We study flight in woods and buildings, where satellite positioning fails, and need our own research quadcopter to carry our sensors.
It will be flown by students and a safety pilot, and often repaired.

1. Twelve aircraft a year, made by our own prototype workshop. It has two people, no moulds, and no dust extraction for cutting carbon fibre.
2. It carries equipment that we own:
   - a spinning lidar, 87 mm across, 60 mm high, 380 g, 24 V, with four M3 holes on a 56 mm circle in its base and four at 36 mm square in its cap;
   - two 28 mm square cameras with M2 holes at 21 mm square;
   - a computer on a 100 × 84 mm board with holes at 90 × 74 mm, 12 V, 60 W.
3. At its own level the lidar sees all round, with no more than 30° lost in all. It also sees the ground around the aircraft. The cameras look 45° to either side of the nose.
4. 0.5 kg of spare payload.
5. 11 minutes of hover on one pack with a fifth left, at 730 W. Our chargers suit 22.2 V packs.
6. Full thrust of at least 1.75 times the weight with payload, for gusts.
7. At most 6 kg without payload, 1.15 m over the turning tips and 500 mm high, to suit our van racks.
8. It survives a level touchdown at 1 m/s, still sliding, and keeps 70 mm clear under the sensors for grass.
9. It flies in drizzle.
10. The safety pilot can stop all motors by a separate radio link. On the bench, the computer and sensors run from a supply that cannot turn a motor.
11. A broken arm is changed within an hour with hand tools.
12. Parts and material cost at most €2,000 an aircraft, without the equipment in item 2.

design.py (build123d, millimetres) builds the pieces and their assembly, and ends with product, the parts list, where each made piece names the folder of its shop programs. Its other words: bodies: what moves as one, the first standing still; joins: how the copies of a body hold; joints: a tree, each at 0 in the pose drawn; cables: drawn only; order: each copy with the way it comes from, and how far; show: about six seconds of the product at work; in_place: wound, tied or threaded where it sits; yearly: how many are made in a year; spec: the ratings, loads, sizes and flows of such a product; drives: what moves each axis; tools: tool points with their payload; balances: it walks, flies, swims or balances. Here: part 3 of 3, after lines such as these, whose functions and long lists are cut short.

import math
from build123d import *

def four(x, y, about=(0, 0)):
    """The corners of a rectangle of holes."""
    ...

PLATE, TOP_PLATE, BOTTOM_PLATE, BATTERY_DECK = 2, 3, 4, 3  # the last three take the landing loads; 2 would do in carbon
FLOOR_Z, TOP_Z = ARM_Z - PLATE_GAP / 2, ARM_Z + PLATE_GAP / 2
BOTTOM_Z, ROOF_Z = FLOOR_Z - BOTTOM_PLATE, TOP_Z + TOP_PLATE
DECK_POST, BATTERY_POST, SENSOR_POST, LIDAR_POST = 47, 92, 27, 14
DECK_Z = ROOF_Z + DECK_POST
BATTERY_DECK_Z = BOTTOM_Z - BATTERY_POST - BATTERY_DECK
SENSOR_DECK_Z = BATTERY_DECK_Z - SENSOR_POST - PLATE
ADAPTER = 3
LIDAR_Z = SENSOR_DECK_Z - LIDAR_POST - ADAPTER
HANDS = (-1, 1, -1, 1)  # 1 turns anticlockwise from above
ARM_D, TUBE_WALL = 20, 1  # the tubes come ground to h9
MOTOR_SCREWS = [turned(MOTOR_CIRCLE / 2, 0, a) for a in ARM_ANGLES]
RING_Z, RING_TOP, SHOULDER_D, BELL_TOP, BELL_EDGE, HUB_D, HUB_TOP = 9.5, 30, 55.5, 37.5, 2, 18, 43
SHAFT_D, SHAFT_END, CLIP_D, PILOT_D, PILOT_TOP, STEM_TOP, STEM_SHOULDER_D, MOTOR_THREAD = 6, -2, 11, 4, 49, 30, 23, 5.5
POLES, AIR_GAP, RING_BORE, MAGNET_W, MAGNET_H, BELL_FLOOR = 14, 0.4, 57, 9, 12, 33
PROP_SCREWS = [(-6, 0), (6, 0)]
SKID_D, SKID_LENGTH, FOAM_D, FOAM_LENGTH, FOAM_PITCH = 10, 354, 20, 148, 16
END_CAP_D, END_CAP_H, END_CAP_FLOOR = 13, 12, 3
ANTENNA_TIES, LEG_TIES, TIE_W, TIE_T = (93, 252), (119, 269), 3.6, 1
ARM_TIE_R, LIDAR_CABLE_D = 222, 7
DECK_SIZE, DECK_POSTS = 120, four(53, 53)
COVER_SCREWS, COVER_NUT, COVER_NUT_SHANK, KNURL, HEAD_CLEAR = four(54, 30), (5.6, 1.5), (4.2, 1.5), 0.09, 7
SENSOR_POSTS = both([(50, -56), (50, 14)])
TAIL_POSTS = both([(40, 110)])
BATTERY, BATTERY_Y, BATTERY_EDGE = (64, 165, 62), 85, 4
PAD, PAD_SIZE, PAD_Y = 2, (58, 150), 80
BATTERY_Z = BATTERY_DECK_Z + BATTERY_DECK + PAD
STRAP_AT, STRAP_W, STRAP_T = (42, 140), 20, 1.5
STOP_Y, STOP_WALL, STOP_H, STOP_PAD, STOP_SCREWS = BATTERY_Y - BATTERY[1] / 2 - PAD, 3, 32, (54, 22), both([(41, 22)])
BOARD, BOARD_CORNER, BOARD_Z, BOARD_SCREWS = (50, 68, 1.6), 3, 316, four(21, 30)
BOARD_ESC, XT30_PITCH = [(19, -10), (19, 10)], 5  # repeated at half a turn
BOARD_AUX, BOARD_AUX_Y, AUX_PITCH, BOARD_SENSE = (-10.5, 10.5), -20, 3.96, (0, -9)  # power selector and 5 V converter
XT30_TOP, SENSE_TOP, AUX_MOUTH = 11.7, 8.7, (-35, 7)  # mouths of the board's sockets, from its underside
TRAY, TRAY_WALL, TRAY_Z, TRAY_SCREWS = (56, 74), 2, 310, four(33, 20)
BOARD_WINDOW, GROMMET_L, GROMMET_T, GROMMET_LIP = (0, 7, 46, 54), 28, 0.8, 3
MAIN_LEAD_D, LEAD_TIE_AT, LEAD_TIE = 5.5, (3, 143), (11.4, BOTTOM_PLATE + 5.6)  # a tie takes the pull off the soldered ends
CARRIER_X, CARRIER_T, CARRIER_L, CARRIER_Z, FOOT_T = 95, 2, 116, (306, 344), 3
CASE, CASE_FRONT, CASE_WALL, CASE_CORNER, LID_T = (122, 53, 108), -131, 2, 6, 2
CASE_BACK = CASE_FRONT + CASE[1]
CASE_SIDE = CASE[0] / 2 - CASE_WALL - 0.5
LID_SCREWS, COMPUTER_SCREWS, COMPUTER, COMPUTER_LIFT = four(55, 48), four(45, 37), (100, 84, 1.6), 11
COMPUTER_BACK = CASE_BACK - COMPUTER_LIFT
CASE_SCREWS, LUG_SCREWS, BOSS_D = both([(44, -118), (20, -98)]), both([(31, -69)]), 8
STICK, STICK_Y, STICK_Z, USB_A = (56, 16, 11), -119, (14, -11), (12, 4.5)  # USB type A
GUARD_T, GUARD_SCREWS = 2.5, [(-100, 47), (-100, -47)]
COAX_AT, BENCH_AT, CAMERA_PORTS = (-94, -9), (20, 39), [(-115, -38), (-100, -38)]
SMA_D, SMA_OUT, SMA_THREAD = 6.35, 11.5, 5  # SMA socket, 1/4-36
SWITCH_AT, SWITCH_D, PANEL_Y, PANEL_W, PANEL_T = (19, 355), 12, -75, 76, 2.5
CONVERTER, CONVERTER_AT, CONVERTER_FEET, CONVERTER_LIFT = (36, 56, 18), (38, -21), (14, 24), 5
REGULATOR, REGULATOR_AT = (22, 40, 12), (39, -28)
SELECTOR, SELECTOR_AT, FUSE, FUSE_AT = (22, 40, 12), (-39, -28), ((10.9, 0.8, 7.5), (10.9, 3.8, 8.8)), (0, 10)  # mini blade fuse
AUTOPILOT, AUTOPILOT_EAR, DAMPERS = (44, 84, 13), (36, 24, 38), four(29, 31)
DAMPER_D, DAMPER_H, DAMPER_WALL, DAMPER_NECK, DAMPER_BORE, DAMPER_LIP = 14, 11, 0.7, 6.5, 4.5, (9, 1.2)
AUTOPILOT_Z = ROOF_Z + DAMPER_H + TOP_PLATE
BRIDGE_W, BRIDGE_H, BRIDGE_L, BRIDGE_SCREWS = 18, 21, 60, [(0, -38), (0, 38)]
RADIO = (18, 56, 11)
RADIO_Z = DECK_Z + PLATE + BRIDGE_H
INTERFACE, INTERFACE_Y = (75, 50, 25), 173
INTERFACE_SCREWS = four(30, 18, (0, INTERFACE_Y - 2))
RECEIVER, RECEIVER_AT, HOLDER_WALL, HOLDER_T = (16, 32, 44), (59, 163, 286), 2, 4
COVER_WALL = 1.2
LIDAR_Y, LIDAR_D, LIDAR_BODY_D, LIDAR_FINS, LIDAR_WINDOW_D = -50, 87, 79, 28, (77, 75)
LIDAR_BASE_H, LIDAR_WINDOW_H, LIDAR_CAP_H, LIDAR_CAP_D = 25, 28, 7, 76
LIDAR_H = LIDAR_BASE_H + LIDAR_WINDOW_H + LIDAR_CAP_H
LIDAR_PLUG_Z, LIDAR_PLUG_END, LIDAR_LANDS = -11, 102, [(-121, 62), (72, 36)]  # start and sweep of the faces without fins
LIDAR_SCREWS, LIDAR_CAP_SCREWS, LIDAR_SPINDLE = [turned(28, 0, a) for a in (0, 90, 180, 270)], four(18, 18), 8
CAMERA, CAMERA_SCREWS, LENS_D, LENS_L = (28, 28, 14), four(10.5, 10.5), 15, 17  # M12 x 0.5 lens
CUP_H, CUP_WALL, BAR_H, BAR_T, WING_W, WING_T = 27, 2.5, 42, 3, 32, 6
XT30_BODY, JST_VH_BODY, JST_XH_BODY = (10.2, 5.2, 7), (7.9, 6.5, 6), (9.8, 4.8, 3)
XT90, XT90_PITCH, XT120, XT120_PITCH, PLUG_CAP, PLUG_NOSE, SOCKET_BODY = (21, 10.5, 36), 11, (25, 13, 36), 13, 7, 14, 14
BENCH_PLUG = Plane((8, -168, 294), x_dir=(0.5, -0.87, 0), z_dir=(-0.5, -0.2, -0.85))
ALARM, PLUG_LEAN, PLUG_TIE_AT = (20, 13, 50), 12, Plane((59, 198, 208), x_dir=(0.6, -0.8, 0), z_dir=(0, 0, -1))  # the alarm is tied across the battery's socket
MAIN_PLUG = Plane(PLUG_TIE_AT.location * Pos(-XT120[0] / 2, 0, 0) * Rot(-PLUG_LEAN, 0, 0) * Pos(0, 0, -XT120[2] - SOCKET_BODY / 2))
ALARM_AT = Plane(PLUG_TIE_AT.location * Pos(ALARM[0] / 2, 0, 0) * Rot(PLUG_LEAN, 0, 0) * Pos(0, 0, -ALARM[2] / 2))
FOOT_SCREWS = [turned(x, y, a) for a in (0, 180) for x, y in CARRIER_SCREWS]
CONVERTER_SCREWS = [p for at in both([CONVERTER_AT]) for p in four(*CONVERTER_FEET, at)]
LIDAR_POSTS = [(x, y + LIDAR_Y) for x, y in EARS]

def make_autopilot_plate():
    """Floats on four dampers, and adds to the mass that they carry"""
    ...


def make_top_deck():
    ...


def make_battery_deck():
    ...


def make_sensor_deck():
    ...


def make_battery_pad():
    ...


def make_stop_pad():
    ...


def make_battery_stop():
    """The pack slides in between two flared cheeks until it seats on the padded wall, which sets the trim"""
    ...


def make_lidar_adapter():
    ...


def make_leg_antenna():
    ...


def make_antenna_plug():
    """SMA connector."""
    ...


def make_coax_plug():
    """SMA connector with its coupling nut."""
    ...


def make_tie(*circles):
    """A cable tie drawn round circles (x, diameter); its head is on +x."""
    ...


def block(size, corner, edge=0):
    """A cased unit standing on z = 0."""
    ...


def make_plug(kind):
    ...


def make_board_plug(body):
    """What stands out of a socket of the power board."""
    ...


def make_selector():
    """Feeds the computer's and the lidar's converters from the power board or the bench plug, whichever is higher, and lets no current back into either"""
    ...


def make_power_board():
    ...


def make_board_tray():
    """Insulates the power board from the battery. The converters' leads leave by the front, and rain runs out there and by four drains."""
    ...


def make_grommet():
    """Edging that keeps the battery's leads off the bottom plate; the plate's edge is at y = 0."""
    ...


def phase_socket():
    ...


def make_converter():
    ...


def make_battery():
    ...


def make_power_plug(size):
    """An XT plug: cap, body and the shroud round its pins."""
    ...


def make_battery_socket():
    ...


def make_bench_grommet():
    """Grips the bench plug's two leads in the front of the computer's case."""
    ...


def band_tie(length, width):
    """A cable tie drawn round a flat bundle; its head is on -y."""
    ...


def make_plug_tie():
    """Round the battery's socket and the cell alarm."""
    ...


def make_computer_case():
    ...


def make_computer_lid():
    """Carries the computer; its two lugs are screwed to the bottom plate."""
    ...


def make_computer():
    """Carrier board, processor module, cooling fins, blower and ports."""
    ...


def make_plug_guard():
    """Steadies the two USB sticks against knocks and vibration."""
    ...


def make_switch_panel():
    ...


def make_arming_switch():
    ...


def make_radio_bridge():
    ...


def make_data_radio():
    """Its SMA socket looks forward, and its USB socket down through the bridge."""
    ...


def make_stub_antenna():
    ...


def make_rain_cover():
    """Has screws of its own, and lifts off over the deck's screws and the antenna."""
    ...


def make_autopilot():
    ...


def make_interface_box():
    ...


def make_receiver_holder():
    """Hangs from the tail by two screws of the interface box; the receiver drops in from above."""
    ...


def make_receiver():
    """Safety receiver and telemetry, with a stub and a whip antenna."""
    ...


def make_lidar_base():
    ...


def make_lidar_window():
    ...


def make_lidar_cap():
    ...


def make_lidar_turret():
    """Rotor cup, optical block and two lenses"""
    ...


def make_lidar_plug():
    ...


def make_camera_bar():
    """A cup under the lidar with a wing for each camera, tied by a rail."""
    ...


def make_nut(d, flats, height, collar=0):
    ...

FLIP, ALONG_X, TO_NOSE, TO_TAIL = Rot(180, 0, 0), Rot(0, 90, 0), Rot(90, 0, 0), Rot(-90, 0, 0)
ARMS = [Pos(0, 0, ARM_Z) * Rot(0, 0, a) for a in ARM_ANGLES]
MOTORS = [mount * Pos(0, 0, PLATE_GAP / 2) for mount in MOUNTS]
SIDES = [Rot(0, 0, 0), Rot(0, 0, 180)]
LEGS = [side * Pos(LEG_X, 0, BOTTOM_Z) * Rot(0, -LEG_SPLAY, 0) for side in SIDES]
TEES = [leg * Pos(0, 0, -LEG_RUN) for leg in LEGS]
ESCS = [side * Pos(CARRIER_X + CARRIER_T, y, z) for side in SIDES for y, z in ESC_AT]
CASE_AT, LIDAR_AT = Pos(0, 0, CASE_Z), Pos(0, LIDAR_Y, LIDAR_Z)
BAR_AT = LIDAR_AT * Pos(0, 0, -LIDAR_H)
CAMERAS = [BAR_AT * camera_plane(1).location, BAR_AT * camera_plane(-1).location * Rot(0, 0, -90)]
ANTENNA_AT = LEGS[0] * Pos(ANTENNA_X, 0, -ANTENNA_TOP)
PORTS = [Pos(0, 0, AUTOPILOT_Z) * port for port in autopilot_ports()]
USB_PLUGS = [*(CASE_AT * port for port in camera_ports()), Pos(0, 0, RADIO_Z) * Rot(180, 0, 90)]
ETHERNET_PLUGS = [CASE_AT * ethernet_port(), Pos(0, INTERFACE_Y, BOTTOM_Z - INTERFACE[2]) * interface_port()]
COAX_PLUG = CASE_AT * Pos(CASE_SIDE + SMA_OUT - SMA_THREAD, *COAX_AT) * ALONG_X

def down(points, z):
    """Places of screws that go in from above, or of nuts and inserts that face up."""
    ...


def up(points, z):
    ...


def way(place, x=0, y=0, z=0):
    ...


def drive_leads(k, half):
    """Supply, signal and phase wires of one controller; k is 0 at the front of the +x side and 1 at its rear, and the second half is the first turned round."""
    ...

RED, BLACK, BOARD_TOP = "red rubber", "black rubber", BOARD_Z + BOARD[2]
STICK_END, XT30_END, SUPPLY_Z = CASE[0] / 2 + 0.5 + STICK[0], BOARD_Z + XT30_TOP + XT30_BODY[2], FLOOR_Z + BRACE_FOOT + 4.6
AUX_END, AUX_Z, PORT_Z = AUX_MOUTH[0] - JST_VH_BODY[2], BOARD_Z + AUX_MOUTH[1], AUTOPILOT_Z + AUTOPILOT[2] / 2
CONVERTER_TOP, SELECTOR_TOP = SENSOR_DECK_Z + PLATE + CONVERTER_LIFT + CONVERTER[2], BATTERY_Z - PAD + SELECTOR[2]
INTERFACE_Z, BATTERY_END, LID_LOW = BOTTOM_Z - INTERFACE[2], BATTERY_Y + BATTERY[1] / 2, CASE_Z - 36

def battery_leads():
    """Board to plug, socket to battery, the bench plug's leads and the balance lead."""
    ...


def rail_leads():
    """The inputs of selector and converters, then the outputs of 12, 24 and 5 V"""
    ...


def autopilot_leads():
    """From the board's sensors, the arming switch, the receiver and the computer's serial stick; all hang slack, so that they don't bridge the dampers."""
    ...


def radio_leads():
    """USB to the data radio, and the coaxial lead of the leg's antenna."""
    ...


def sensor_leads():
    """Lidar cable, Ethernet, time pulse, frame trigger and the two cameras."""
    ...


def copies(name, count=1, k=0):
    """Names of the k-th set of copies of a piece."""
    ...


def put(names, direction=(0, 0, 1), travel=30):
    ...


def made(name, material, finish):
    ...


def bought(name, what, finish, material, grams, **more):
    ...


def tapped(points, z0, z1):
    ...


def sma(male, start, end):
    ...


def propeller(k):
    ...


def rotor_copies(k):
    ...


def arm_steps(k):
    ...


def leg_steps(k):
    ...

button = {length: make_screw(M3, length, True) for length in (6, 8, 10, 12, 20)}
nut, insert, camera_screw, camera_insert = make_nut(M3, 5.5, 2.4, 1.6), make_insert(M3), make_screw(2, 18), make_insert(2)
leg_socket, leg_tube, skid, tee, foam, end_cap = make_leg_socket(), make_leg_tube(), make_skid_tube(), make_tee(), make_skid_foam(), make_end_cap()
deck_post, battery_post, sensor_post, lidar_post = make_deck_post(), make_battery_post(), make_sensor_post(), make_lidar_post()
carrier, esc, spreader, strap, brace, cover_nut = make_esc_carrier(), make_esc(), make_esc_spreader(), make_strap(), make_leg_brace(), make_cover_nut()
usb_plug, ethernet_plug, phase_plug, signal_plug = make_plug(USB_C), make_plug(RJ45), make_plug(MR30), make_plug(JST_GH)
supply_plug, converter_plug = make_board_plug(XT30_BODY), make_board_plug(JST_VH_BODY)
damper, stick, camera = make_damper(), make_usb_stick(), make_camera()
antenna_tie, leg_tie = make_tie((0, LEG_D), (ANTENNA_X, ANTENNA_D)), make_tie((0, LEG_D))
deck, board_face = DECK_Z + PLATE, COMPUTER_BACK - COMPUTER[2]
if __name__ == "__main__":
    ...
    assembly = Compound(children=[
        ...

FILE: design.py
        *[at * end * Pos(0, 0, SKID_LENGTH / 2 + END_CAP_FLOOR - END_CAP_H) * end_cap for at in TEES for end in (TO_TAIL, TO_NOSE)],  # End cap
        ANTENNA_AT * make_leg_antenna(),  # Leg antenna-1
        ANTENNA_AT * make_antenna_plug(),  # Antenna plug-1
        *[LEGS[0] * Pos(0, 0, -z) * antenna_tie for z in ANTENNA_TIES],  # Antenna tie
        *[LEGS[1] * Pos(0, 0, -z) * Rot(0, 0, -90) * leg_tie for z in LEG_TIES],  # Leg tie
        ARMS[1] * Pos(ARM_TIE_R, 0, 0) * ALONG_X * Rot(0, 0, 180) * make_tie((0, ARM_D), (ARM_D / 2 + 0.5, LIDAR_CABLE_D + 11)),  # Arm tie-1
        *[side * Pos(0, 0, FLOOR_Z) * carrier for side in SIDES],  # Controller carrier
        *[at * button[12] for at in down(FOOT_SCREWS, FLOOR_Z + FOOT_T)],  # Carrier screw
        *[at * nut for at in up(FOOT_SCREWS, BOTTOM_Z)],  # Carrier nut
        *[at * esc for at in ESCS],  # Speed controller
        *[at * spreader for at in ESCS],  # Heat spreader
        *[at * phase_socket() * phase_plug for at in ESCS],  # Phase plug
        Pos(0, BOARD_WINDOW[1] + BOARD_WINDOW[3] / 2, BOTTOM_Z) * make_grommet(),  # Edge grommet-1
        Pos(0, 0, TRAY_Z) * make_board_tray(),  # Board tray-1
        Pos(0, 0, BOARD_Z) * make_power_board(),  # Power board-1
        *[side * Pos(x, y, BOARD_Z + XT30_TOP) * Rot(0, 0, -math.copysign(90, y)) * supply_plug for side in SIDES for x, y in BOARD_ESC],  # Supply plug
        *[Pos(x, AUX_MOUTH[0], AUX_Z) * TO_NOSE * converter_plug for x in BOARD_AUX],  # Converter plug
        Pos(*BOARD_SENSE, BOARD_Z + SENSE_TOP) * make_board_plug(JST_XH_BODY),  # Sense plug-1
        *[at * insert for at in down(BOARD_SCREWS, BOARD_Z) + down(TRAY_SCREWS, BOTTOM_Z)],  # Tray insert
        *[at * button[6] for at in down(BOARD_SCREWS, BOARD_TOP)],  # Board screw
        *[at * button[8] for at in down(TRAY_SCREWS, FLOOR_Z)],  # Tray screw
        *[at * battery_post for at in down(SENSOR_POSTS + TAIL_POSTS, BOTTOM_Z - BATTERY_POST)],  # Battery post
        *[at * button[10] for at in down(SENSOR_POSTS + TAIL_POSTS, FLOOR_Z)],  # Post screw
        Pos(0, 0, BATTERY_DECK_Z) * make_battery_deck(),  # Battery deck-1
        *[at * button[8] for at in up(TAIL_POSTS, BATTERY_DECK_Z)],  # Tail screw
        Pos(0, PAD_Y, BATTERY_Z - PAD) * make_battery_pad(),  # Battery pad-1
        Pos(0, 0, BATTERY_Z - PAD) * make_battery_stop(),  # Battery stop-1
        Pos(0, STOP_Y, BATTERY_Z - PAD + STOP_H - STOP_PAD[1] / 2 - 2) * TO_TAIL * make_stop_pad(),  # Stop pad-1
        *[at * button[12] for at in down(STOP_SCREWS, BATTERY_Z - PAD + FOOT_T)],  # Stop screw
        *[at * nut for at in up(STOP_SCREWS, BATTERY_DECK_Z)],  # Stop nut
        Pos(0, BATTERY_Y, BATTERY_Z) * make_battery(),  # Battery-1
        *[Pos(0, y, BATTERY_DECK_Z) * strap for y in STRAP_AT],  # Battery strap
        MAIN_PLUG.location * make_power_plug(XT120),  # Power plug-1
        BENCH_PLUG.location * make_power_plug(XT90),  # Bench plug-1
        CASE_AT * Pos(BENCH_AT[0], CASE_FRONT, BENCH_AT[1]) * TO_NOSE * make_bench_grommet(),  # Bench grommet-1
        MAIN_PLUG.location * Pos(0, 0, XT120[2]) * make_battery_socket(),  # Battery socket-1
        ALARM_AT.location * block(ALARM, 2, 1),  # Cell alarm-1
        PLUG_TIE_AT.location * Pos((ALARM[0] - XT120[0]) / 2, 0, 0) * make_plug_tie(),  # Plug tie-1
        Pos(*LEAD_TIE_AT, BOTTOM_Z + LEAD_TIE[1] / 2) * TO_TAIL * band_tie(*LEAD_TIE),  # Lead tie-1
        Pos(*REGULATOR_AT, BATTERY_Z - PAD) * block(REGULATOR, 2, 1),  # Autopilot regulator-1
        Pos(*SELECTOR_AT, BATTERY_Z - PAD) * make_selector(),  # Power selector-1
        Pos(*SELECTOR_AT) * Pos(*FUSE_AT, SELECTOR_TOP) * make_plug(FUSE),  # Bench fuse-1
        *[at * sensor_post for at in down(SENSOR_POSTS, BATTERY_DECK_Z - SENSOR_POST)],  # Sensor post
        Pos(0, 0, SENSOR_DECK_Z) * make_sensor_deck(),  # Sensor deck-1
        *[at * button[8] for at in up(SENSOR_POSTS, SENSOR_DECK_Z)],  # Sensor deck screw
        Pos(*CONVERTER_AT, SENSOR_DECK_Z + PLATE) * make_converter(),  # Computer converter-1
        Pos(-CONVERTER_AT[0], CONVERTER_AT[1], SENSOR_DECK_Z + PLATE) * make_converter(),  # Lidar converter-1
        *[at * button[8] for at in up(CONVERTER_SCREWS, SENSOR_DECK_Z)],  # Converter screw
        CASE_AT * make_computer_case(),  # Computer case-1
        CASE_AT * make_computer_lid(),  # Computer lid-1
        CASE_AT * make_computer(),  # Computer-1
        *[at * insert for at in up(CASE_SCREWS, SENSOR_DECK_Z + PLATE)],  # Floor insert
        *[CASE_AT * Pos(x, CASE_BACK, z) * TO_TAIL * insert for x, z in LID_SCREWS],  # Lid insert
        *[CASE_AT * Pos(CASE[0] / 2, y, z) * ALONG_X * insert for y, z in GUARD_SCREWS],  # Guard insert
        *[CASE_AT * Pos(x, COMPUTER_BACK, z) * TO_NOSE * insert for x, z in COMPUTER_SCREWS],  # Computer insert
        *[at * insert for at in down(LUG_SCREWS, BOTTOM_Z)],  # Lug insert
        *[at * button[6] for at in up(CASE_SCREWS, SENSOR_DECK_Z)],  # Floor screw
        *[CASE_AT * Pos(x, CASE_BACK + LID_T, z) * TO_TAIL * button[6] for x, z in LID_SCREWS],  # Lid screw
        *[CASE_AT * Pos(CASE[0] / 2 + GUARD_T, y, z) * ALONG_X * button[8] for y, z in GUARD_SCREWS],  # Guard screw
        *[CASE_AT * Pos(x, board_face, z) * TO_NOSE * button[6] for x, z in COMPUTER_SCREWS],  # Computer screw
        *[at * button[12] for at in down(LUG_SCREWS, FLOOR_Z + FOOT_T)],  # Lug screw
        CASE_AT * make_plug_guard(),  # Plug guard-1
        *[CASE_AT * Pos(STICK_END - STICK[0], STICK_Y, z) * stick for z in STICK_Z],  # USB stick
        *[at * usb_plug for at in USB_PLUGS],  # USB plug
        *[at * ethernet_plug for at in ETHERNET_PLUGS],  # Ethernet plug
        COAX_PLUG * make_coax_plug(),  # Coax plug-1
        Pos(0, 0, FLOOR_Z) * make_switch_panel(),  # Switch panel-1
        Pos(SWITCH_AT[0], PANEL_Y, SWITCH_AT[1]) * TO_NOSE * make_arming_switch(),  # Arming switch-1
        Pos(SWITCH_AT[0], PANEL_Y + PANEL_T, SWITCH_AT[1]) * TO_TAIL * make_nut(SWITCH_D, 14, 2),  # Switch nut-1
        Pos(0, INTERFACE_Y, INTERFACE_Z) * make_interface_box(),  # Interface box-1
        *[at * button[10] for at in down(INTERFACE_SCREWS[::2], FLOOR_Z)],  # Interface screw
        Pos(0, 0, FLOOR_Z) * make_receiver_holder(),  # Receiver holder-1
        *[at * button[12] for at in down(INTERFACE_SCREWS[1::2], FLOOR_Z + HOLDER_T)],  # Holder screw
        Pos(*RECEIVER_AT) * make_receiver(),  # Receiver-1
        *[at * damper for at in down(DAMPERS, ROOF_Z + DAMPER_H / 2)],  # Damper
        Pos(0, 0, ROOF_Z + DAMPER_H) * make_autopilot_plate(),  # Autopilot plate-1
        Pos(0, 0, AUTOPILOT_Z) * make_autopilot(),  # Autopilot-1
        *[at * signal_plug for at in PORTS],  # Signal plug
        *[at * deck_post for at in down(DECK_POSTS, ROOF_Z)],  # Deck post
        *[at * button[8] for at in up(DECK_POSTS, TOP_Z)],  # Deck post screw
        Pos(0, 0, DECK_Z) * make_top_deck(),  # Top deck-1
        *[at * button[8] for at in down(DECK_POSTS, deck)],  # Deck screw

        *[at * cover_nut for at in up(COVER_SCREWS, DECK_Z)],  # Cover nut
        Pos(0, 0, deck) * make_radio_bridge(),  # Radio bridge-1
        *[at * button[10] for at in down(BRIDGE_SCREWS, deck + FOOT_T)],  # Bridge screw
        *[at * nut for at in up(BRIDGE_SCREWS, DECK_Z)],  # Bridge nut
        Pos(0, 0, RADIO_Z) * make_data_radio(),  # Data radio-1
        Pos(0, -RADIO[1] / 2, RADIO_Z + RADIO[2] / 2) * TO_NOSE * make_stub_antenna(),  # Stub antenna-1
        Pos(0, 0, deck) * make_rain_cover(),  # Rain cover-1
        *[at * button[6] for at in down(COVER_SCREWS, deck + COVER_WALL)],  # Cover screw
        *[at * lidar_post for at in down(LIDAR_POSTS, LIDAR_Z + ADAPTER)],  # Lidar post
        *[at * button[8] for at in down(LIDAR_POSTS, SENSOR_DECK_Z + PLATE)],  # Lidar post screw
        LIDAR_AT * make_lidar_adapter(),  # Lidar adapter-1
        *[at * button[8] for at in up(LIDAR_POSTS, LIDAR_Z)],  # Adapter screw
        *[LIDAR_AT * at * button[8] for at in down(LIDAR_SCREWS, ADAPTER)],  # Lidar screw
        LIDAR_AT * make_lidar_base(),  # Lidar base-1
        LIDAR_AT * make_lidar_window(),  # Lidar window-1
        LIDAR_AT * make_lidar_cap(),  # Lidar cap-1
        LIDAR_AT * make_lidar_turret(),  # Lidar turret-1
        LIDAR_AT * Pos(0, 0, LIDAR_PLUG_Z) * TO_TAIL * make_lidar_plug(),  # Lidar plug-1
        BAR_AT * make_camera_bar(),  # Camera bar-1
        *[BAR_AT * at * button[8] for at in up(LIDAR_CAP_SCREWS, -BAR_T)],  # Bar screw
        *[at * camera for at in CAMERAS],  # Camera
        *[view * at * camera_insert for view in CAMERAS for at in down(CAMERA_SCREWS, 0)],  # Camera insert
        *[view * at * camera_screw for view in CAMERAS for at in down(CAMERA_SCREWS, CAMERA[2])],  # Camera screw
    ])

ALU, LAMINATE, CARBON, BLACK_ALU, BLACK_NYLON = "aluminium 6061-T6", "phenolic laminate", "#17191b plastic", "black anodised", "#16181a plastic"
LIDAR = "spinning lidar 360 deg 64 channels 24 V 20 W with turret motor and encoder, IP67"
MOTOR = "brushless outrunner motor 5210 12N14P 400 rpm/V 6S 25 A, balanced, with leads"
CONTROLLER = "brushless speed controller 6S 40 A with settable current limit and heat spreader"
# Every screw that goes into metal without a lock nut is set in medium threadlocker.
STANDARD = {
    "ISO7380 M3x6": ("Board screw", "Floor screw", "Lid screw", "Computer screw", "Cover screw"),
    "ISO7380 M3x8": ("Top plate screw", "Tail screw", "Sensor deck screw", "Converter screw", "Guard screw", "Deck post screw", "Lidar post screw", "Adapter screw",
                     "Lidar screw", "Bar screw", "Tray screw", "Deck screw"),
    "ISO7380 M3x10": ("Saddle screw", "Brace screw", "Post screw", "Interface screw", "Bridge screw"),
    "ISO7380 M3x12": ("Propeller screw", "Carrier screw", "Lug screw", "Holder screw", "Stop screw"),
    "ISO7380 M3x20": ("Tee screw",),
    "ISO4762 M3x8": ("Motor screw",),
    "ISO4762 M3x16": ("Clamp screw", "Socket screw"),
    "ISO4762 M3x20": ("Mount screw",),
    "ISO4762 M3x25": ("Cross bolt",),
    "ISO4762 M2x18": ("Camera screw",),
    "ISO2338 3x8": ("Saddle pin", "Mount pin"),
    "ISO10511 M3": ("Cross nut", "Tee nut", "Carrier nut", "Bridge nut", "Stop nut"),
    "INSERT M3x4": ("Tray insert", "Floor insert", "Lid insert", "Guard insert", "Computer insert", "Lug insert"),
    "INSERT M2x4": ("Camera insert",),
}
ABOVE, BELOW, NOSE, TAIL, LEFT = (0, 0, 1), (0, 0, -1), (0, -1, 0), (0, 1, 0), (1, 0, 0)
ROTOR_NAMES = ("front left rotor", "rear left rotor", "rear right rotor", "front right rotor")
INSERTS = (("Tray insert", 8, "Board tray"), ("Floor insert", 4, "Computer case"), ("Lid insert", 4, "Computer case"), ("Guard insert", 2, "Computer case"),
           ("Computer insert", 4, "Computer lid"), ("Lug insert", 2, "Computer lid"), ("Camera insert", 8, "Camera bar"))

product = {
    "name": "Research quadcopter with lidar and two cameras",
    "yearly": 12,
    "pieces": {
        **{k: v for name in ("Bottom plate", "Top plate", "Top deck", "Battery deck", "Sensor deck", "Autopilot plate") for k, v in made(name, LAMINATE, CARBON).items()},
        **{k: v for name in ("Clamp saddle", "Clamp cap", "Leg socket", "Leg brace", "T-fitting", "Propeller washer", "Deck post", "Battery post", "Sensor post")
           for k, v in made(name, ALU, BLACK_ALU).items()},
        **{k: v for name in ("Mount top", "Mount cap", "Lidar adapter", "Lidar post") for k, v in made(name, ALU, "aluminium").items()},
        **{k: v for name in ("Battery stop", "Controller carrier", "Board tray", "Computer case", "Computer lid", "Switch panel", "Radio bridge", "Receiver holder", "Camera bar")
           for k, v in made(name, "PA12", BLACK_NYLON).items()},
        **made("Root sleeve", "PA12", "#6b777d plastic"),
        **made("Plug guard", "PA12", "#b8982a plastic"),
        **made("Rain cover", "PA12", "#5fdc96 plastic"),
        **made("Battery pad", "rubber EPDM", BLACK),
        **made("Stop pad", "rubber EPDM", BLACK),
        **made("Power board", "FR4", "green"),
        **{name: {"bought": what} for what, names in STANDARD.items() for name in names},
        **bought("Motor base", MOTOR, BLACK_ALU, "aluminium", 48, threads=tapped(MOTOR_SCREWS, 0, MOTOR_THREAD)),
        **bought("Stator", MOTOR, "copper", "copper", 85),
        **bought("Motor bell", MOTOR, BLACK_ALU, "aluminium", 105, threads=tapped(PROP_SCREWS, HUB_TOP, BELL_FLOOR + 2)),
        **bought("Lead sleeve", "silicone sleeving 6 mm", BLACK, "silicone", 0.5),
        **bought("Arm grommet", "split rubber grommet for an 18 mm bore", BLACK, "rubber", 1),
        **bought("Arm tube", "roll-wrapped carbon tube 20 x 1 with 45 deg plies, cut and drilled to order", CARBON, "carbon fibre", 28),
        **bought("Leg tube", "roll-wrapped carbon tube 16 x 2, cut and drilled to order", CARBON, "carbon fibre", 43),
        **bought("Skid tube", "roll-wrapped carbon tube 10 x 1, cut to length", CARBON, "carbon fibre", 16),
        **bought("Left propeller", "carbon propeller 15 x 5 anticlockwise", CARBON, "carbon fibre", 24),
        **bought("Right propeller", "carbon propeller 15 x 5 clockwise", CARBON, "carbon fibre", 24),
        **bought("Skid foam", "EVA landing skid sleeve 20 x 10, cut to length", "#1c1f21 rubber", "foam", 3),
        **bought("End cap", "rubber end cap for 10 mm tube", BLACK, "rubber", 1),
        **bought("Leg antenna", "Wi-Fi rod antenna 5 dBi with SMA plug", BLACK_NYLON, "ABS", 22),
        **bought("Antenna plug", "Wi-Fi rod antenna 5 dBi with SMA plug", "brass", "brass", 4),
        **{k: v for name in ("Antenna tie", "Leg tie", "Arm tie", "Plug tie", "Lead tie") for k, v in bought(name, "cable tie 3.6 mm", BLACK_NYLON, "PA6", 0.4).items()},
        **bought("Speed controller", CONTROLLER, BLACK_NYLON, "FR4", 24),
        **bought("Heat spreader", CONTROLLER, "#c8453c paint", "aluminium", 2),
        **bought("Battery", "lithium polymer battery 6S 22.2 V 10000 mAh 25C with balance lead", "#d9dde0 plastic", "PVC", 1375),
        **bought("Battery strap", "hook-and-loop battery strap 20 x 350 with buckle", "#2a2e31 plastic", "fabric", 7),
        **bought("Edge grommet", "adhesive-lined rubber grommet edging for 4 mm sheet", BLACK, "rubber", 0.3),
        **bought("Power plug", "XT120 plug, 60 A lasting and 120 A peak", "#e3b545 plastic", "PA6", 14),
        **bought("Battery socket", "XT120 anti-spark socket, 60 A lasting and 120 A peak", "#e3b545 plastic", "PA6", 12),
        **bought("Bench plug", "XT90 plug 90 A", "#e3b545 plastic", "PA6", 9),
        **bought("Bench grommet", "oval rubber grommet for two leads", BLACK, "rubber", 0.4),
        **bought("Power selector", "ideal-diode power selector with two inlets 9 to 36 V 10 A, screw terminals and fuse holder", "dark grey plastic", "FR4", 14),
        **bought("Bench fuse", "mini blade fuse 7.5 A 32 V", "brown plastic", "PA6", 0.6),
        **bought("Supply plug", "XT30 plug 30 A peak", "#e3b545 plastic", "PA6", 1),
        **bought("Phase plug", "MR30 three-pole plug 30 A peak", "#e3b545 plastic", "PA6", 1.5),
        **bought("Converter plug", "JST VH two-pole plug 10 A", "white plastic", "PA6", 0.6),
        **bought("Sense plug", "JST XH three-pole plug", "white plastic", "PA6", 0.2),
        **bought("Signal plug", "JST GH plug", "white plastic", "PA6", 0.1),
        **bought("USB plug", "USB type C plug, moulded on its lead", BLACK, "PVC", 2),
        **bought("Ethernet plug", "RJ45 plug with boot", "blue plastic", "PC", 2),
        **bought("Coax plug", "SMA plug", "brass", "brass", 3, threads=[sma(False, (0, 0, 0), (0, 0, SMA_THREAD + 1))]),
        **bought("Cover nut", "broaching nut M3 for laminate", "zinc steel", "steel", 0.3, threads=tapped([(0, 0)], COVER_NUT[1], -COVER_NUT_SHANK[1])),
        **bought("Cell alarm", "cell voltage protection alarm 6S", "dark grey plastic", "ABS", 9),
        **bought("Autopilot regulator", "step-down converter 5 V 3 A", "light grey plastic", "FR4", 14),
        **bought("Computer converter", "step-down converter 12 V 8 A", BLACK_ALU, "aluminium", 55, threads=tapped(four(*CONVERTER_FEET), 0, 7)),
        **bought("Lidar converter", "buck-boost converter 24 V 1.5 A", BLACK_ALU, "aluminium", 45, threads=tapped(four(*CONVERTER_FEET), 0, 7)),
        **bought("Computer", "onboard computer with GPU, SSD, heat sink and blower fan 12 V 60 W", "dark grey plastic", "aluminium", 330,
                 threads=[sma(True, (CASE_SIDE + 2, *COAX_AT), (CASE_SIDE + SMA_OUT, *COAX_AT))]),
        **bought("USB stick", "USB adapter stick 5 V 0.5 W", "#8d979b anodised", "aluminium", 12),
        **bought("Arming switch", "push button switch 12 mm 24 V 1 A", "#b5c3cc plastic", "PA6", 4, threads=[{"male": True, "d": SWITCH_D, "pitch": 0.75, "from": [0, 0, 0], "to": [0, 0, -11]}]),
        **bought("Switch nut", "panel nut M12 x 0.75", "steel", "brass", 1, threads=[{"male": False, "d": SWITCH_D, "pitch": 0.75, "from": [0, 0, 0], "to": [0, 0, 2]}]),
        **bought("Interface box", "lidar interface box 24 V with gigabit Ethernet", BLACK_NYLON, "aluminium", 100,
                 threads=tapped([(x, y - INTERFACE_Y) for x, y in INTERFACE_SCREWS], INTERFACE[2], INTERFACE[2] - 8)),
        **bought("Receiver", "safety receiver and telemetry radio 5 V 1 W", BLACK_NYLON, "ABS", 28),
        **bought("Damper", "hollow silicone damper ball 14 x 11, 30 Shore A", "blue rubber", "silicone", 0.7),
        **bought("Autopilot", "autopilot with inertial unit, magnetometer and barometer 5 V 2.5 W", "dark grey plastic", "ABS", 38),
        **bought("Data radio", "mesh data radio 5 V 2 W", "dark grey plastic", "aluminium", 22,
                 threads=[sma(True, (0, -RADIO[1] / 2, RADIO[2] / 2), (0, -RADIO[1] / 2 - 6, RADIO[2] / 2))]),
        **bought("Stub antenna", "stub antenna with SMA plug", BLACK_NYLON, "ABS", 6, threads=[sma(False, (0, 0, 0), (0, 0, 7))]),
        **bought("Lidar base", LIDAR, "aluminium", "aluminium", 190, threads=tapped(LIDAR_SCREWS, 0, -7)),
        **bought("Lidar window", LIDAR, "#0c141a plastic", "PC", 16),
        **bought("Lidar cap", LIDAR, "aluminium", "aluminium", 60, threads=tapped(LIDAR_CAP_SCREWS, -LIDAR_H, 6 - LIDAR_H)),
        **bought("Lidar turret", LIDAR, "dark grey plastic", "aluminium", 104),
        **bought("Lidar plug", LIDAR, BLACK, "PA6", 10),
        **bought("Camera", "global shutter USB 3 camera with M12 lens 5 V 1.5 W", BLACK_NYLON, "aluminium", 28),
    },
    "bodies": {"frame": [], **{name: rotor_copies(k) for k, name in enumerate(ROTOR_NAMES)}, "lidar turret": ["Lidar turret-1"]},
    "joins": [
        *[[f"{a}-{k}", f"{b}-{k}", how] for k in (1, 2, 3, 4) for a, b, how in (
            ("Root sleeve", "Arm tube", "glue"), ("Mount top", "Arm tube", "clamp"), ("Mount cap", "Arm tube", "clamp"), ("Mount pin", "Mount top", "press"))],
        *[[f"{a}-{n + 1}", f"Arm tube-{n // 2 + 1}", how] for n in range(8) for a, how in (("Clamp saddle", "clamp"), ("Clamp cap", "clamp"), ("Arm grommet", "press"))],
        *[[f"Saddle pin-{k + 1}", f"Clamp saddle-{2 * k + 1}", "press"] for k in range(4)],
        *[[f"Lead sleeve-{k}", f"Arm grommet-{2 * k}", "press"] for k in (1, 2, 3, 4)],
        *[[f"T-fitting-{k}", f"{name}-{k}", "clamp"] for k in (1, 2) for name in ("Leg tube", "Skid tube")],
        *[[f"{a}-{n + 1}", f"{b}-{n // 2 + 1}", how] for n in range(4) for a, b, how in (
            ("Skid foam", "Skid tube", "press"), ("End cap", "Skid tube", "press"))],
        *[[tie, held, "tie"] for tie in copies("Antenna tie", 2) for held in ("Leg tube-1", "Leg antenna-1")],
        *[[tie, "Leg tube-2", "tie"] for tie in copies("Leg tie", 2)],
        ["Arm tie-1", "Arm tube-2", "tie"],
        ["Lead tie-1", "Bottom plate-1", "tie"],
        *[["Plug tie-1", held, "tie"] for held in ("Battery socket-1", "Cell alarm-1")],
        *[[copy, f"{host}-1", "press"] for name, count, host in INSERTS for copy in copies(name, count)],  # knurled and set with heat
        *[[copy, "Top deck-1", "press"] for copy in copies("Cover nut", 4)],
        *[[copy, held, "snap"] for copy in copies("Damper", 4) for held in ("Top plate-1", "Autopilot plate-1")],
        *[[copy, held, "tie"] for copy in copies("Battery strap", 2) for held in ("Battery-1", "Battery deck-1")],
        # Plugs are held by their spring contacts, and pull out by hand
        *[[copy, "Computer-1", "press"] for copy in copies("USB stick", 2)],
        ["Battery socket-1", "Power plug-1", "press"],
        *[[copy, held, "press"] for copy, held in zip(copies("USB plug", 3), ("Computer-1", "Computer-1", "Data radio-1"))],
        *[[copy, held, "press"] for copy, held in zip(copies("Ethernet plug", 2), ("Computer-1", "Interface box-1"))],
        *[[copy, held, "press"] for copy, held in zip(copies("Phase plug", 4), copies("Speed controller", 4))],
        *[[copy, "Autopilot-1", "press"] for copy in copies("Signal plug", len(PORTS))],
        ["Bench fuse-1", "Power selector-1", "press"],
        ["Bench grommet-1", "Computer case-1", "press"],
        ["Edge grommet-1", "Bottom plate-1", "glue"],
        ["Battery pad-1", "Battery deck-1", "glue"],
        ["Stop pad-1", "Battery stop-1", "glue"],
        # These sit on double-sided foam tape, and peel off to be changed
        *[[f"Speed controller-{n + 1}", f"Controller carrier-{n // 2 + 1}", "glue"] for n in range(4)],
        ["Autopilot regulator-1", "Battery deck-1", "glue"],
        ["Power selector-1", "Battery deck-1", "glue"],
        ["Autopilot-1", "Autopilot plate-1", "glue"],
        ["Receiver-1", "Receiver holder-1", "glue"],
        ["Data radio-1", "Radio bridge-1", "glue"],
    ],
    "joints": [
        *[{"name": name, "type": "hinge", "on": "frame", "moves": name, "at": list(at.position), "axis": [0, 0, hand]} for name, at, hand in zip(ROTOR_NAMES, MOTORS, HANDS)],
        {"name": "lidar turret", "type": "hinge", "on": "frame", "moves": "lidar turret", "at": [0, LIDAR_Y, LIDAR_Z - LIDAR_BASE_H], "axis": [0, 0, -1]},
    ],
    # 400 rpm/V gives 0.024 N m an ampere. The propeller asks 0.30 N m at 5,200 rpm for 15.2 N in hover with payload, and 0.55 N m at 7,000 rpm for 28 N, where the controller's 24 A limit holds it.
    "drives": [
        *[{"joint": name, "by": [f"Stator-{k + 1}", f"Motor bell-{k + 1}"], "rated": 0.35, "peak": 0.55, "speed": 7000 * 6} for k, name in enumerate(ROTOR_NAMES)],
        {"joint": "lidar turret", "by": ["Lidar base-1", "Lidar turret-1"], "rated": 0.01, "peak": 0.03, "speed": 20 * 360},
    ],
    "tools": [{"on": "Sensor deck-1", "at": [0, 0, SENSOR_DECK_Z], "payload_kg": 0.5}],  # an estimate of the spare lift; there is no hook
    "balances": True,
    "cables": [*(wire for half in (0, 1) for k in (0, 1) for wire in drive_leads(k, half)), *battery_leads(), *rail_leads(), *autopilot_leads(), *radio_leads(), *sensor_leads()],
    "order": [
        *[step for k in range(4) for step in arm_steps(k)],
        *[{"group": f"saddle {k + 1}", "steps": [{"put": [f"Clamp saddle-{2 * k + 1}"]}, put(copies("Saddle pin", 1, k))]} for k in range(4)],
        {"group": "tray", "steps": [{"put": ["Board tray-1"]}, put(copies("Tray insert", 8)), put(["Power board-1"]), put(copies("Board screw", 4))]},
        {"group": "lid", "steps": [{"put": ["Computer lid-1"]}, put(copies("Computer insert", 4), NOSE), put(copies("Lug insert", 2)), put(["Computer-1"], NOSE), put(copies("Computer screw", 4), NOSE, 45)]},
        {"group": "computer", "steps": [
            {"put": ["Computer case-1"]}, put(copies("Floor insert", 4), BELOW), put(copies("Lid insert", 4), TAIL), put(copies("Guard insert", 2), LEFT), put(["@lid"], TAIL, 60),
            put(copies("Lid screw", 4), TAIL), put(["Plug guard-1"], LEFT), put(copies("Guard screw", 2), LEFT), put(["Coax plug-1"], LEFT), put(copies("USB stick", 2), LEFT),
            put(["Bench grommet-1"], NOSE), put(copies("USB plug", 2), (-1, 0, 0))]},
        {"group": "sensor deck", "steps": [
            {"put": ["Sensor deck-1"]}, put(copies("Lidar post", 4), BELOW), put(copies("Lidar post screw", 4)), put(["Computer converter-1", "Lidar converter-1"]),
            put(copies("Converter screw", 8), BELOW), put(["@computer"]), put(copies("Floor screw", 4), BELOW)]},
        {"group": "battery deck", "steps": [
            {"put": ["Battery deck-1"]}, put(["Battery pad-1", "Autopilot regulator-1", "Power selector-1"]), put(["Bench fuse-1"]),
            put(["Battery stop-1"], ABOVE, 40), put(copies("Stop screw", 2)), put(copies("Stop nut", 2), BELOW), put(["Stop pad-1"], TAIL, 40)]},
        {"group": "autopilot", "steps": [{"put": ["Autopilot plate-1"]}, put(["Autopilot-1"])]},
        {"group": "top plate", "steps": [{"put": ["Top plate-1"]}, put(copies("Deck post", 4)), put(copies("Deck post screw", 4), BELOW), put(copies("Damper", 4))]},
        {"group": "top deck", "steps": [
            {"put": ["Top deck-1"]}, put(copies("Cover nut", 4), BELOW), put(["Radio bridge-1"]), put(copies("Bridge screw", 2)), put(copies("Bridge nut", 2), BELOW),
            put(["Data radio-1"]), put(["Stub antenna-1"], NOSE, 50), put(["USB plug-3"], BELOW, 40)]},
        {"group": "lidar", "steps": [{"put": ["Lidar base-1", "Lidar window-1", "Lidar cap-1", "Lidar turret-1", "Lidar plug-1"]}, put(["Lidar adapter-1"]), put(copies("Lidar screw", 4))]},
        {"group": "cameras", "steps": [{"put": ["Camera bar-1"]}, *[put(copies(name, count, k), way(view, z=1)) for k, view in enumerate(CAMERAS)
                                                                    for name, count in (("Camera insert", 4), ("Camera", 1), ("Camera screw", 4))]]},
        {"put": ["Bottom plate-1"]}, {"put": ["Edge grommet-1"], "path": [[0, -10, 0], [0, 0, 30]]},
        *[put([f"@saddle {k + 1}"]) for k in range(4)], put(copies("Clamp saddle", 8)[1::2]), put(copies("Saddle screw", 16), BELOW),
        put(copies("Leg socket", 2), BELOW), put(copies("Leg brace", 2), ABOVE, 40), put(copies("Socket screw", 8), ABOVE, 45),
        put(copies("Controller carrier", 2), ABOVE, 50), put(copies("Carrier screw", 4)), put(copies("Carrier nut", 4), BELOW),
        *[put([f"Speed controller-{k + 1}", f"Heat spreader-{k + 1}"], way(at, x=1)) for k, at in enumerate(ESCS)],
        put(["@tray"], BELOW), put(copies("Tray screw", 4)),
        # The power board is plugged while the frame is open above and at the nose; its fuses sit in clips under the bottom plate's window.
        put(copies("Supply plug", 4) + ["Sense plug-1"]), put(copies("Converter plug", 2), NOSE),
        put(["Interface box-1"], BELOW), put(["Receiver holder-1"], ABOVE, 70), put(copies("Interface screw", 2) + copies("Holder screw", 2)), put(["Receiver-1"], ABOVE, 70),
        put(["Ethernet plug-2"], NOSE),
        put(copies("Battery post", 6), BELOW), put(copies("Post screw", 6)),
        put(["@battery deck"], BELOW), put(copies("Sensor post", 4) + copies("Tail screw", 2), BELOW),
        put(["@sensor deck"], BELOW, 120), put(copies("Sensor deck screw", 4), BELOW), {"put": ["Ethernet plug-1"], "path": [[0, 37, 0], [90, 0, 0]]},
        put(["Switch panel-1"]), put(copies("Lug screw", 2), ABOVE, 40), put(["Arming switch-1"], NOSE), put(["Switch nut-1"], TAIL, 15),
        *[put([f"@arm {k + 1}"], ABOVE, 40) for k in range(4)],
        put(copies("Clamp cap", 8)), put(copies("Clamp screw", 16)), put(copies("Phase plug", 4)),
        # The autopilot's leads come up through the top plate, and are plugged into its sides once it sits on its dampers.
        put(["@top plate"]), put(copies("Top plate screw", 16) + copies("Brace screw", 6)), put(["@autopilot"], ABOVE, 50),
        *[put([copy], way(port, z=1), 12) for copy, port in zip(copies("Signal plug", len(PORTS)), PORTS)],
        put(["@top deck"]), put(copies("Deck screw", 4)), put(["Rain cover-1"], ABOVE, 70), put(copies("Cover screw", 4)),
        put(["@lidar"], BELOW), put(copies("Adapter screw", 4), BELOW), put(["@cameras"], BELOW), put(copies("Bar screw", 4), BELOW, 45),
        *leg_steps(0), *leg_steps(1),
        put(["Leg antenna-1", "Antenna plug-1"], way(LEGS[0], x=1)),
        {"put": copies("Antenna tie", 2) + copies("Leg tie", 2) + ["Arm tie-1", "Lead tie-1"], "in_place": "tied"},
        put(["Battery-1"], TAIL, 210), {"put": copies("Battery strap", 2), "in_place": "threaded"},
        put(["Power plug-1"], TAIL), put(["Bench plug-1"], NOSE), put(["Battery socket-1"], MAIN_PLUG.z_dir), put(["Cell alarm-1"], ALARM_AT.x_dir), {"put": ["Plug tie-1"], "in_place": "tied"},
        put([propeller(k) for k in range(4)]), put(copies("Propeller washer", 4)), put(copies("Propeller screw", 8)),
    ],
    "show": [
        {"move": {"lidar turret": 360, **{name: 360 for name in ROTOR_NAMES}}, "seconds": 1.5},
        {"move": {"lidar turret": 1440, **{name: 2520 for name in ROTOR_NAMES}}, "seconds": 2.5, "steady": True},
        {"move": {"lidar turret": 2160, **{name: 4320 + 360 * hand for name, hand in zip(ROTOR_NAMES, HANDS)}}, "seconds": 2, "steady": True},
    ],
    "spec": {"grams": 5700, "volts": 22.2, "watts": 730, "run_hours": 0.19,
             "loads": [{"on": f"Motor base-{k + 1}", "newtons": 28, "way": [0, 0, 1], "at": list(at.position)} for k, at in enumerate(MOTORS)]},
}
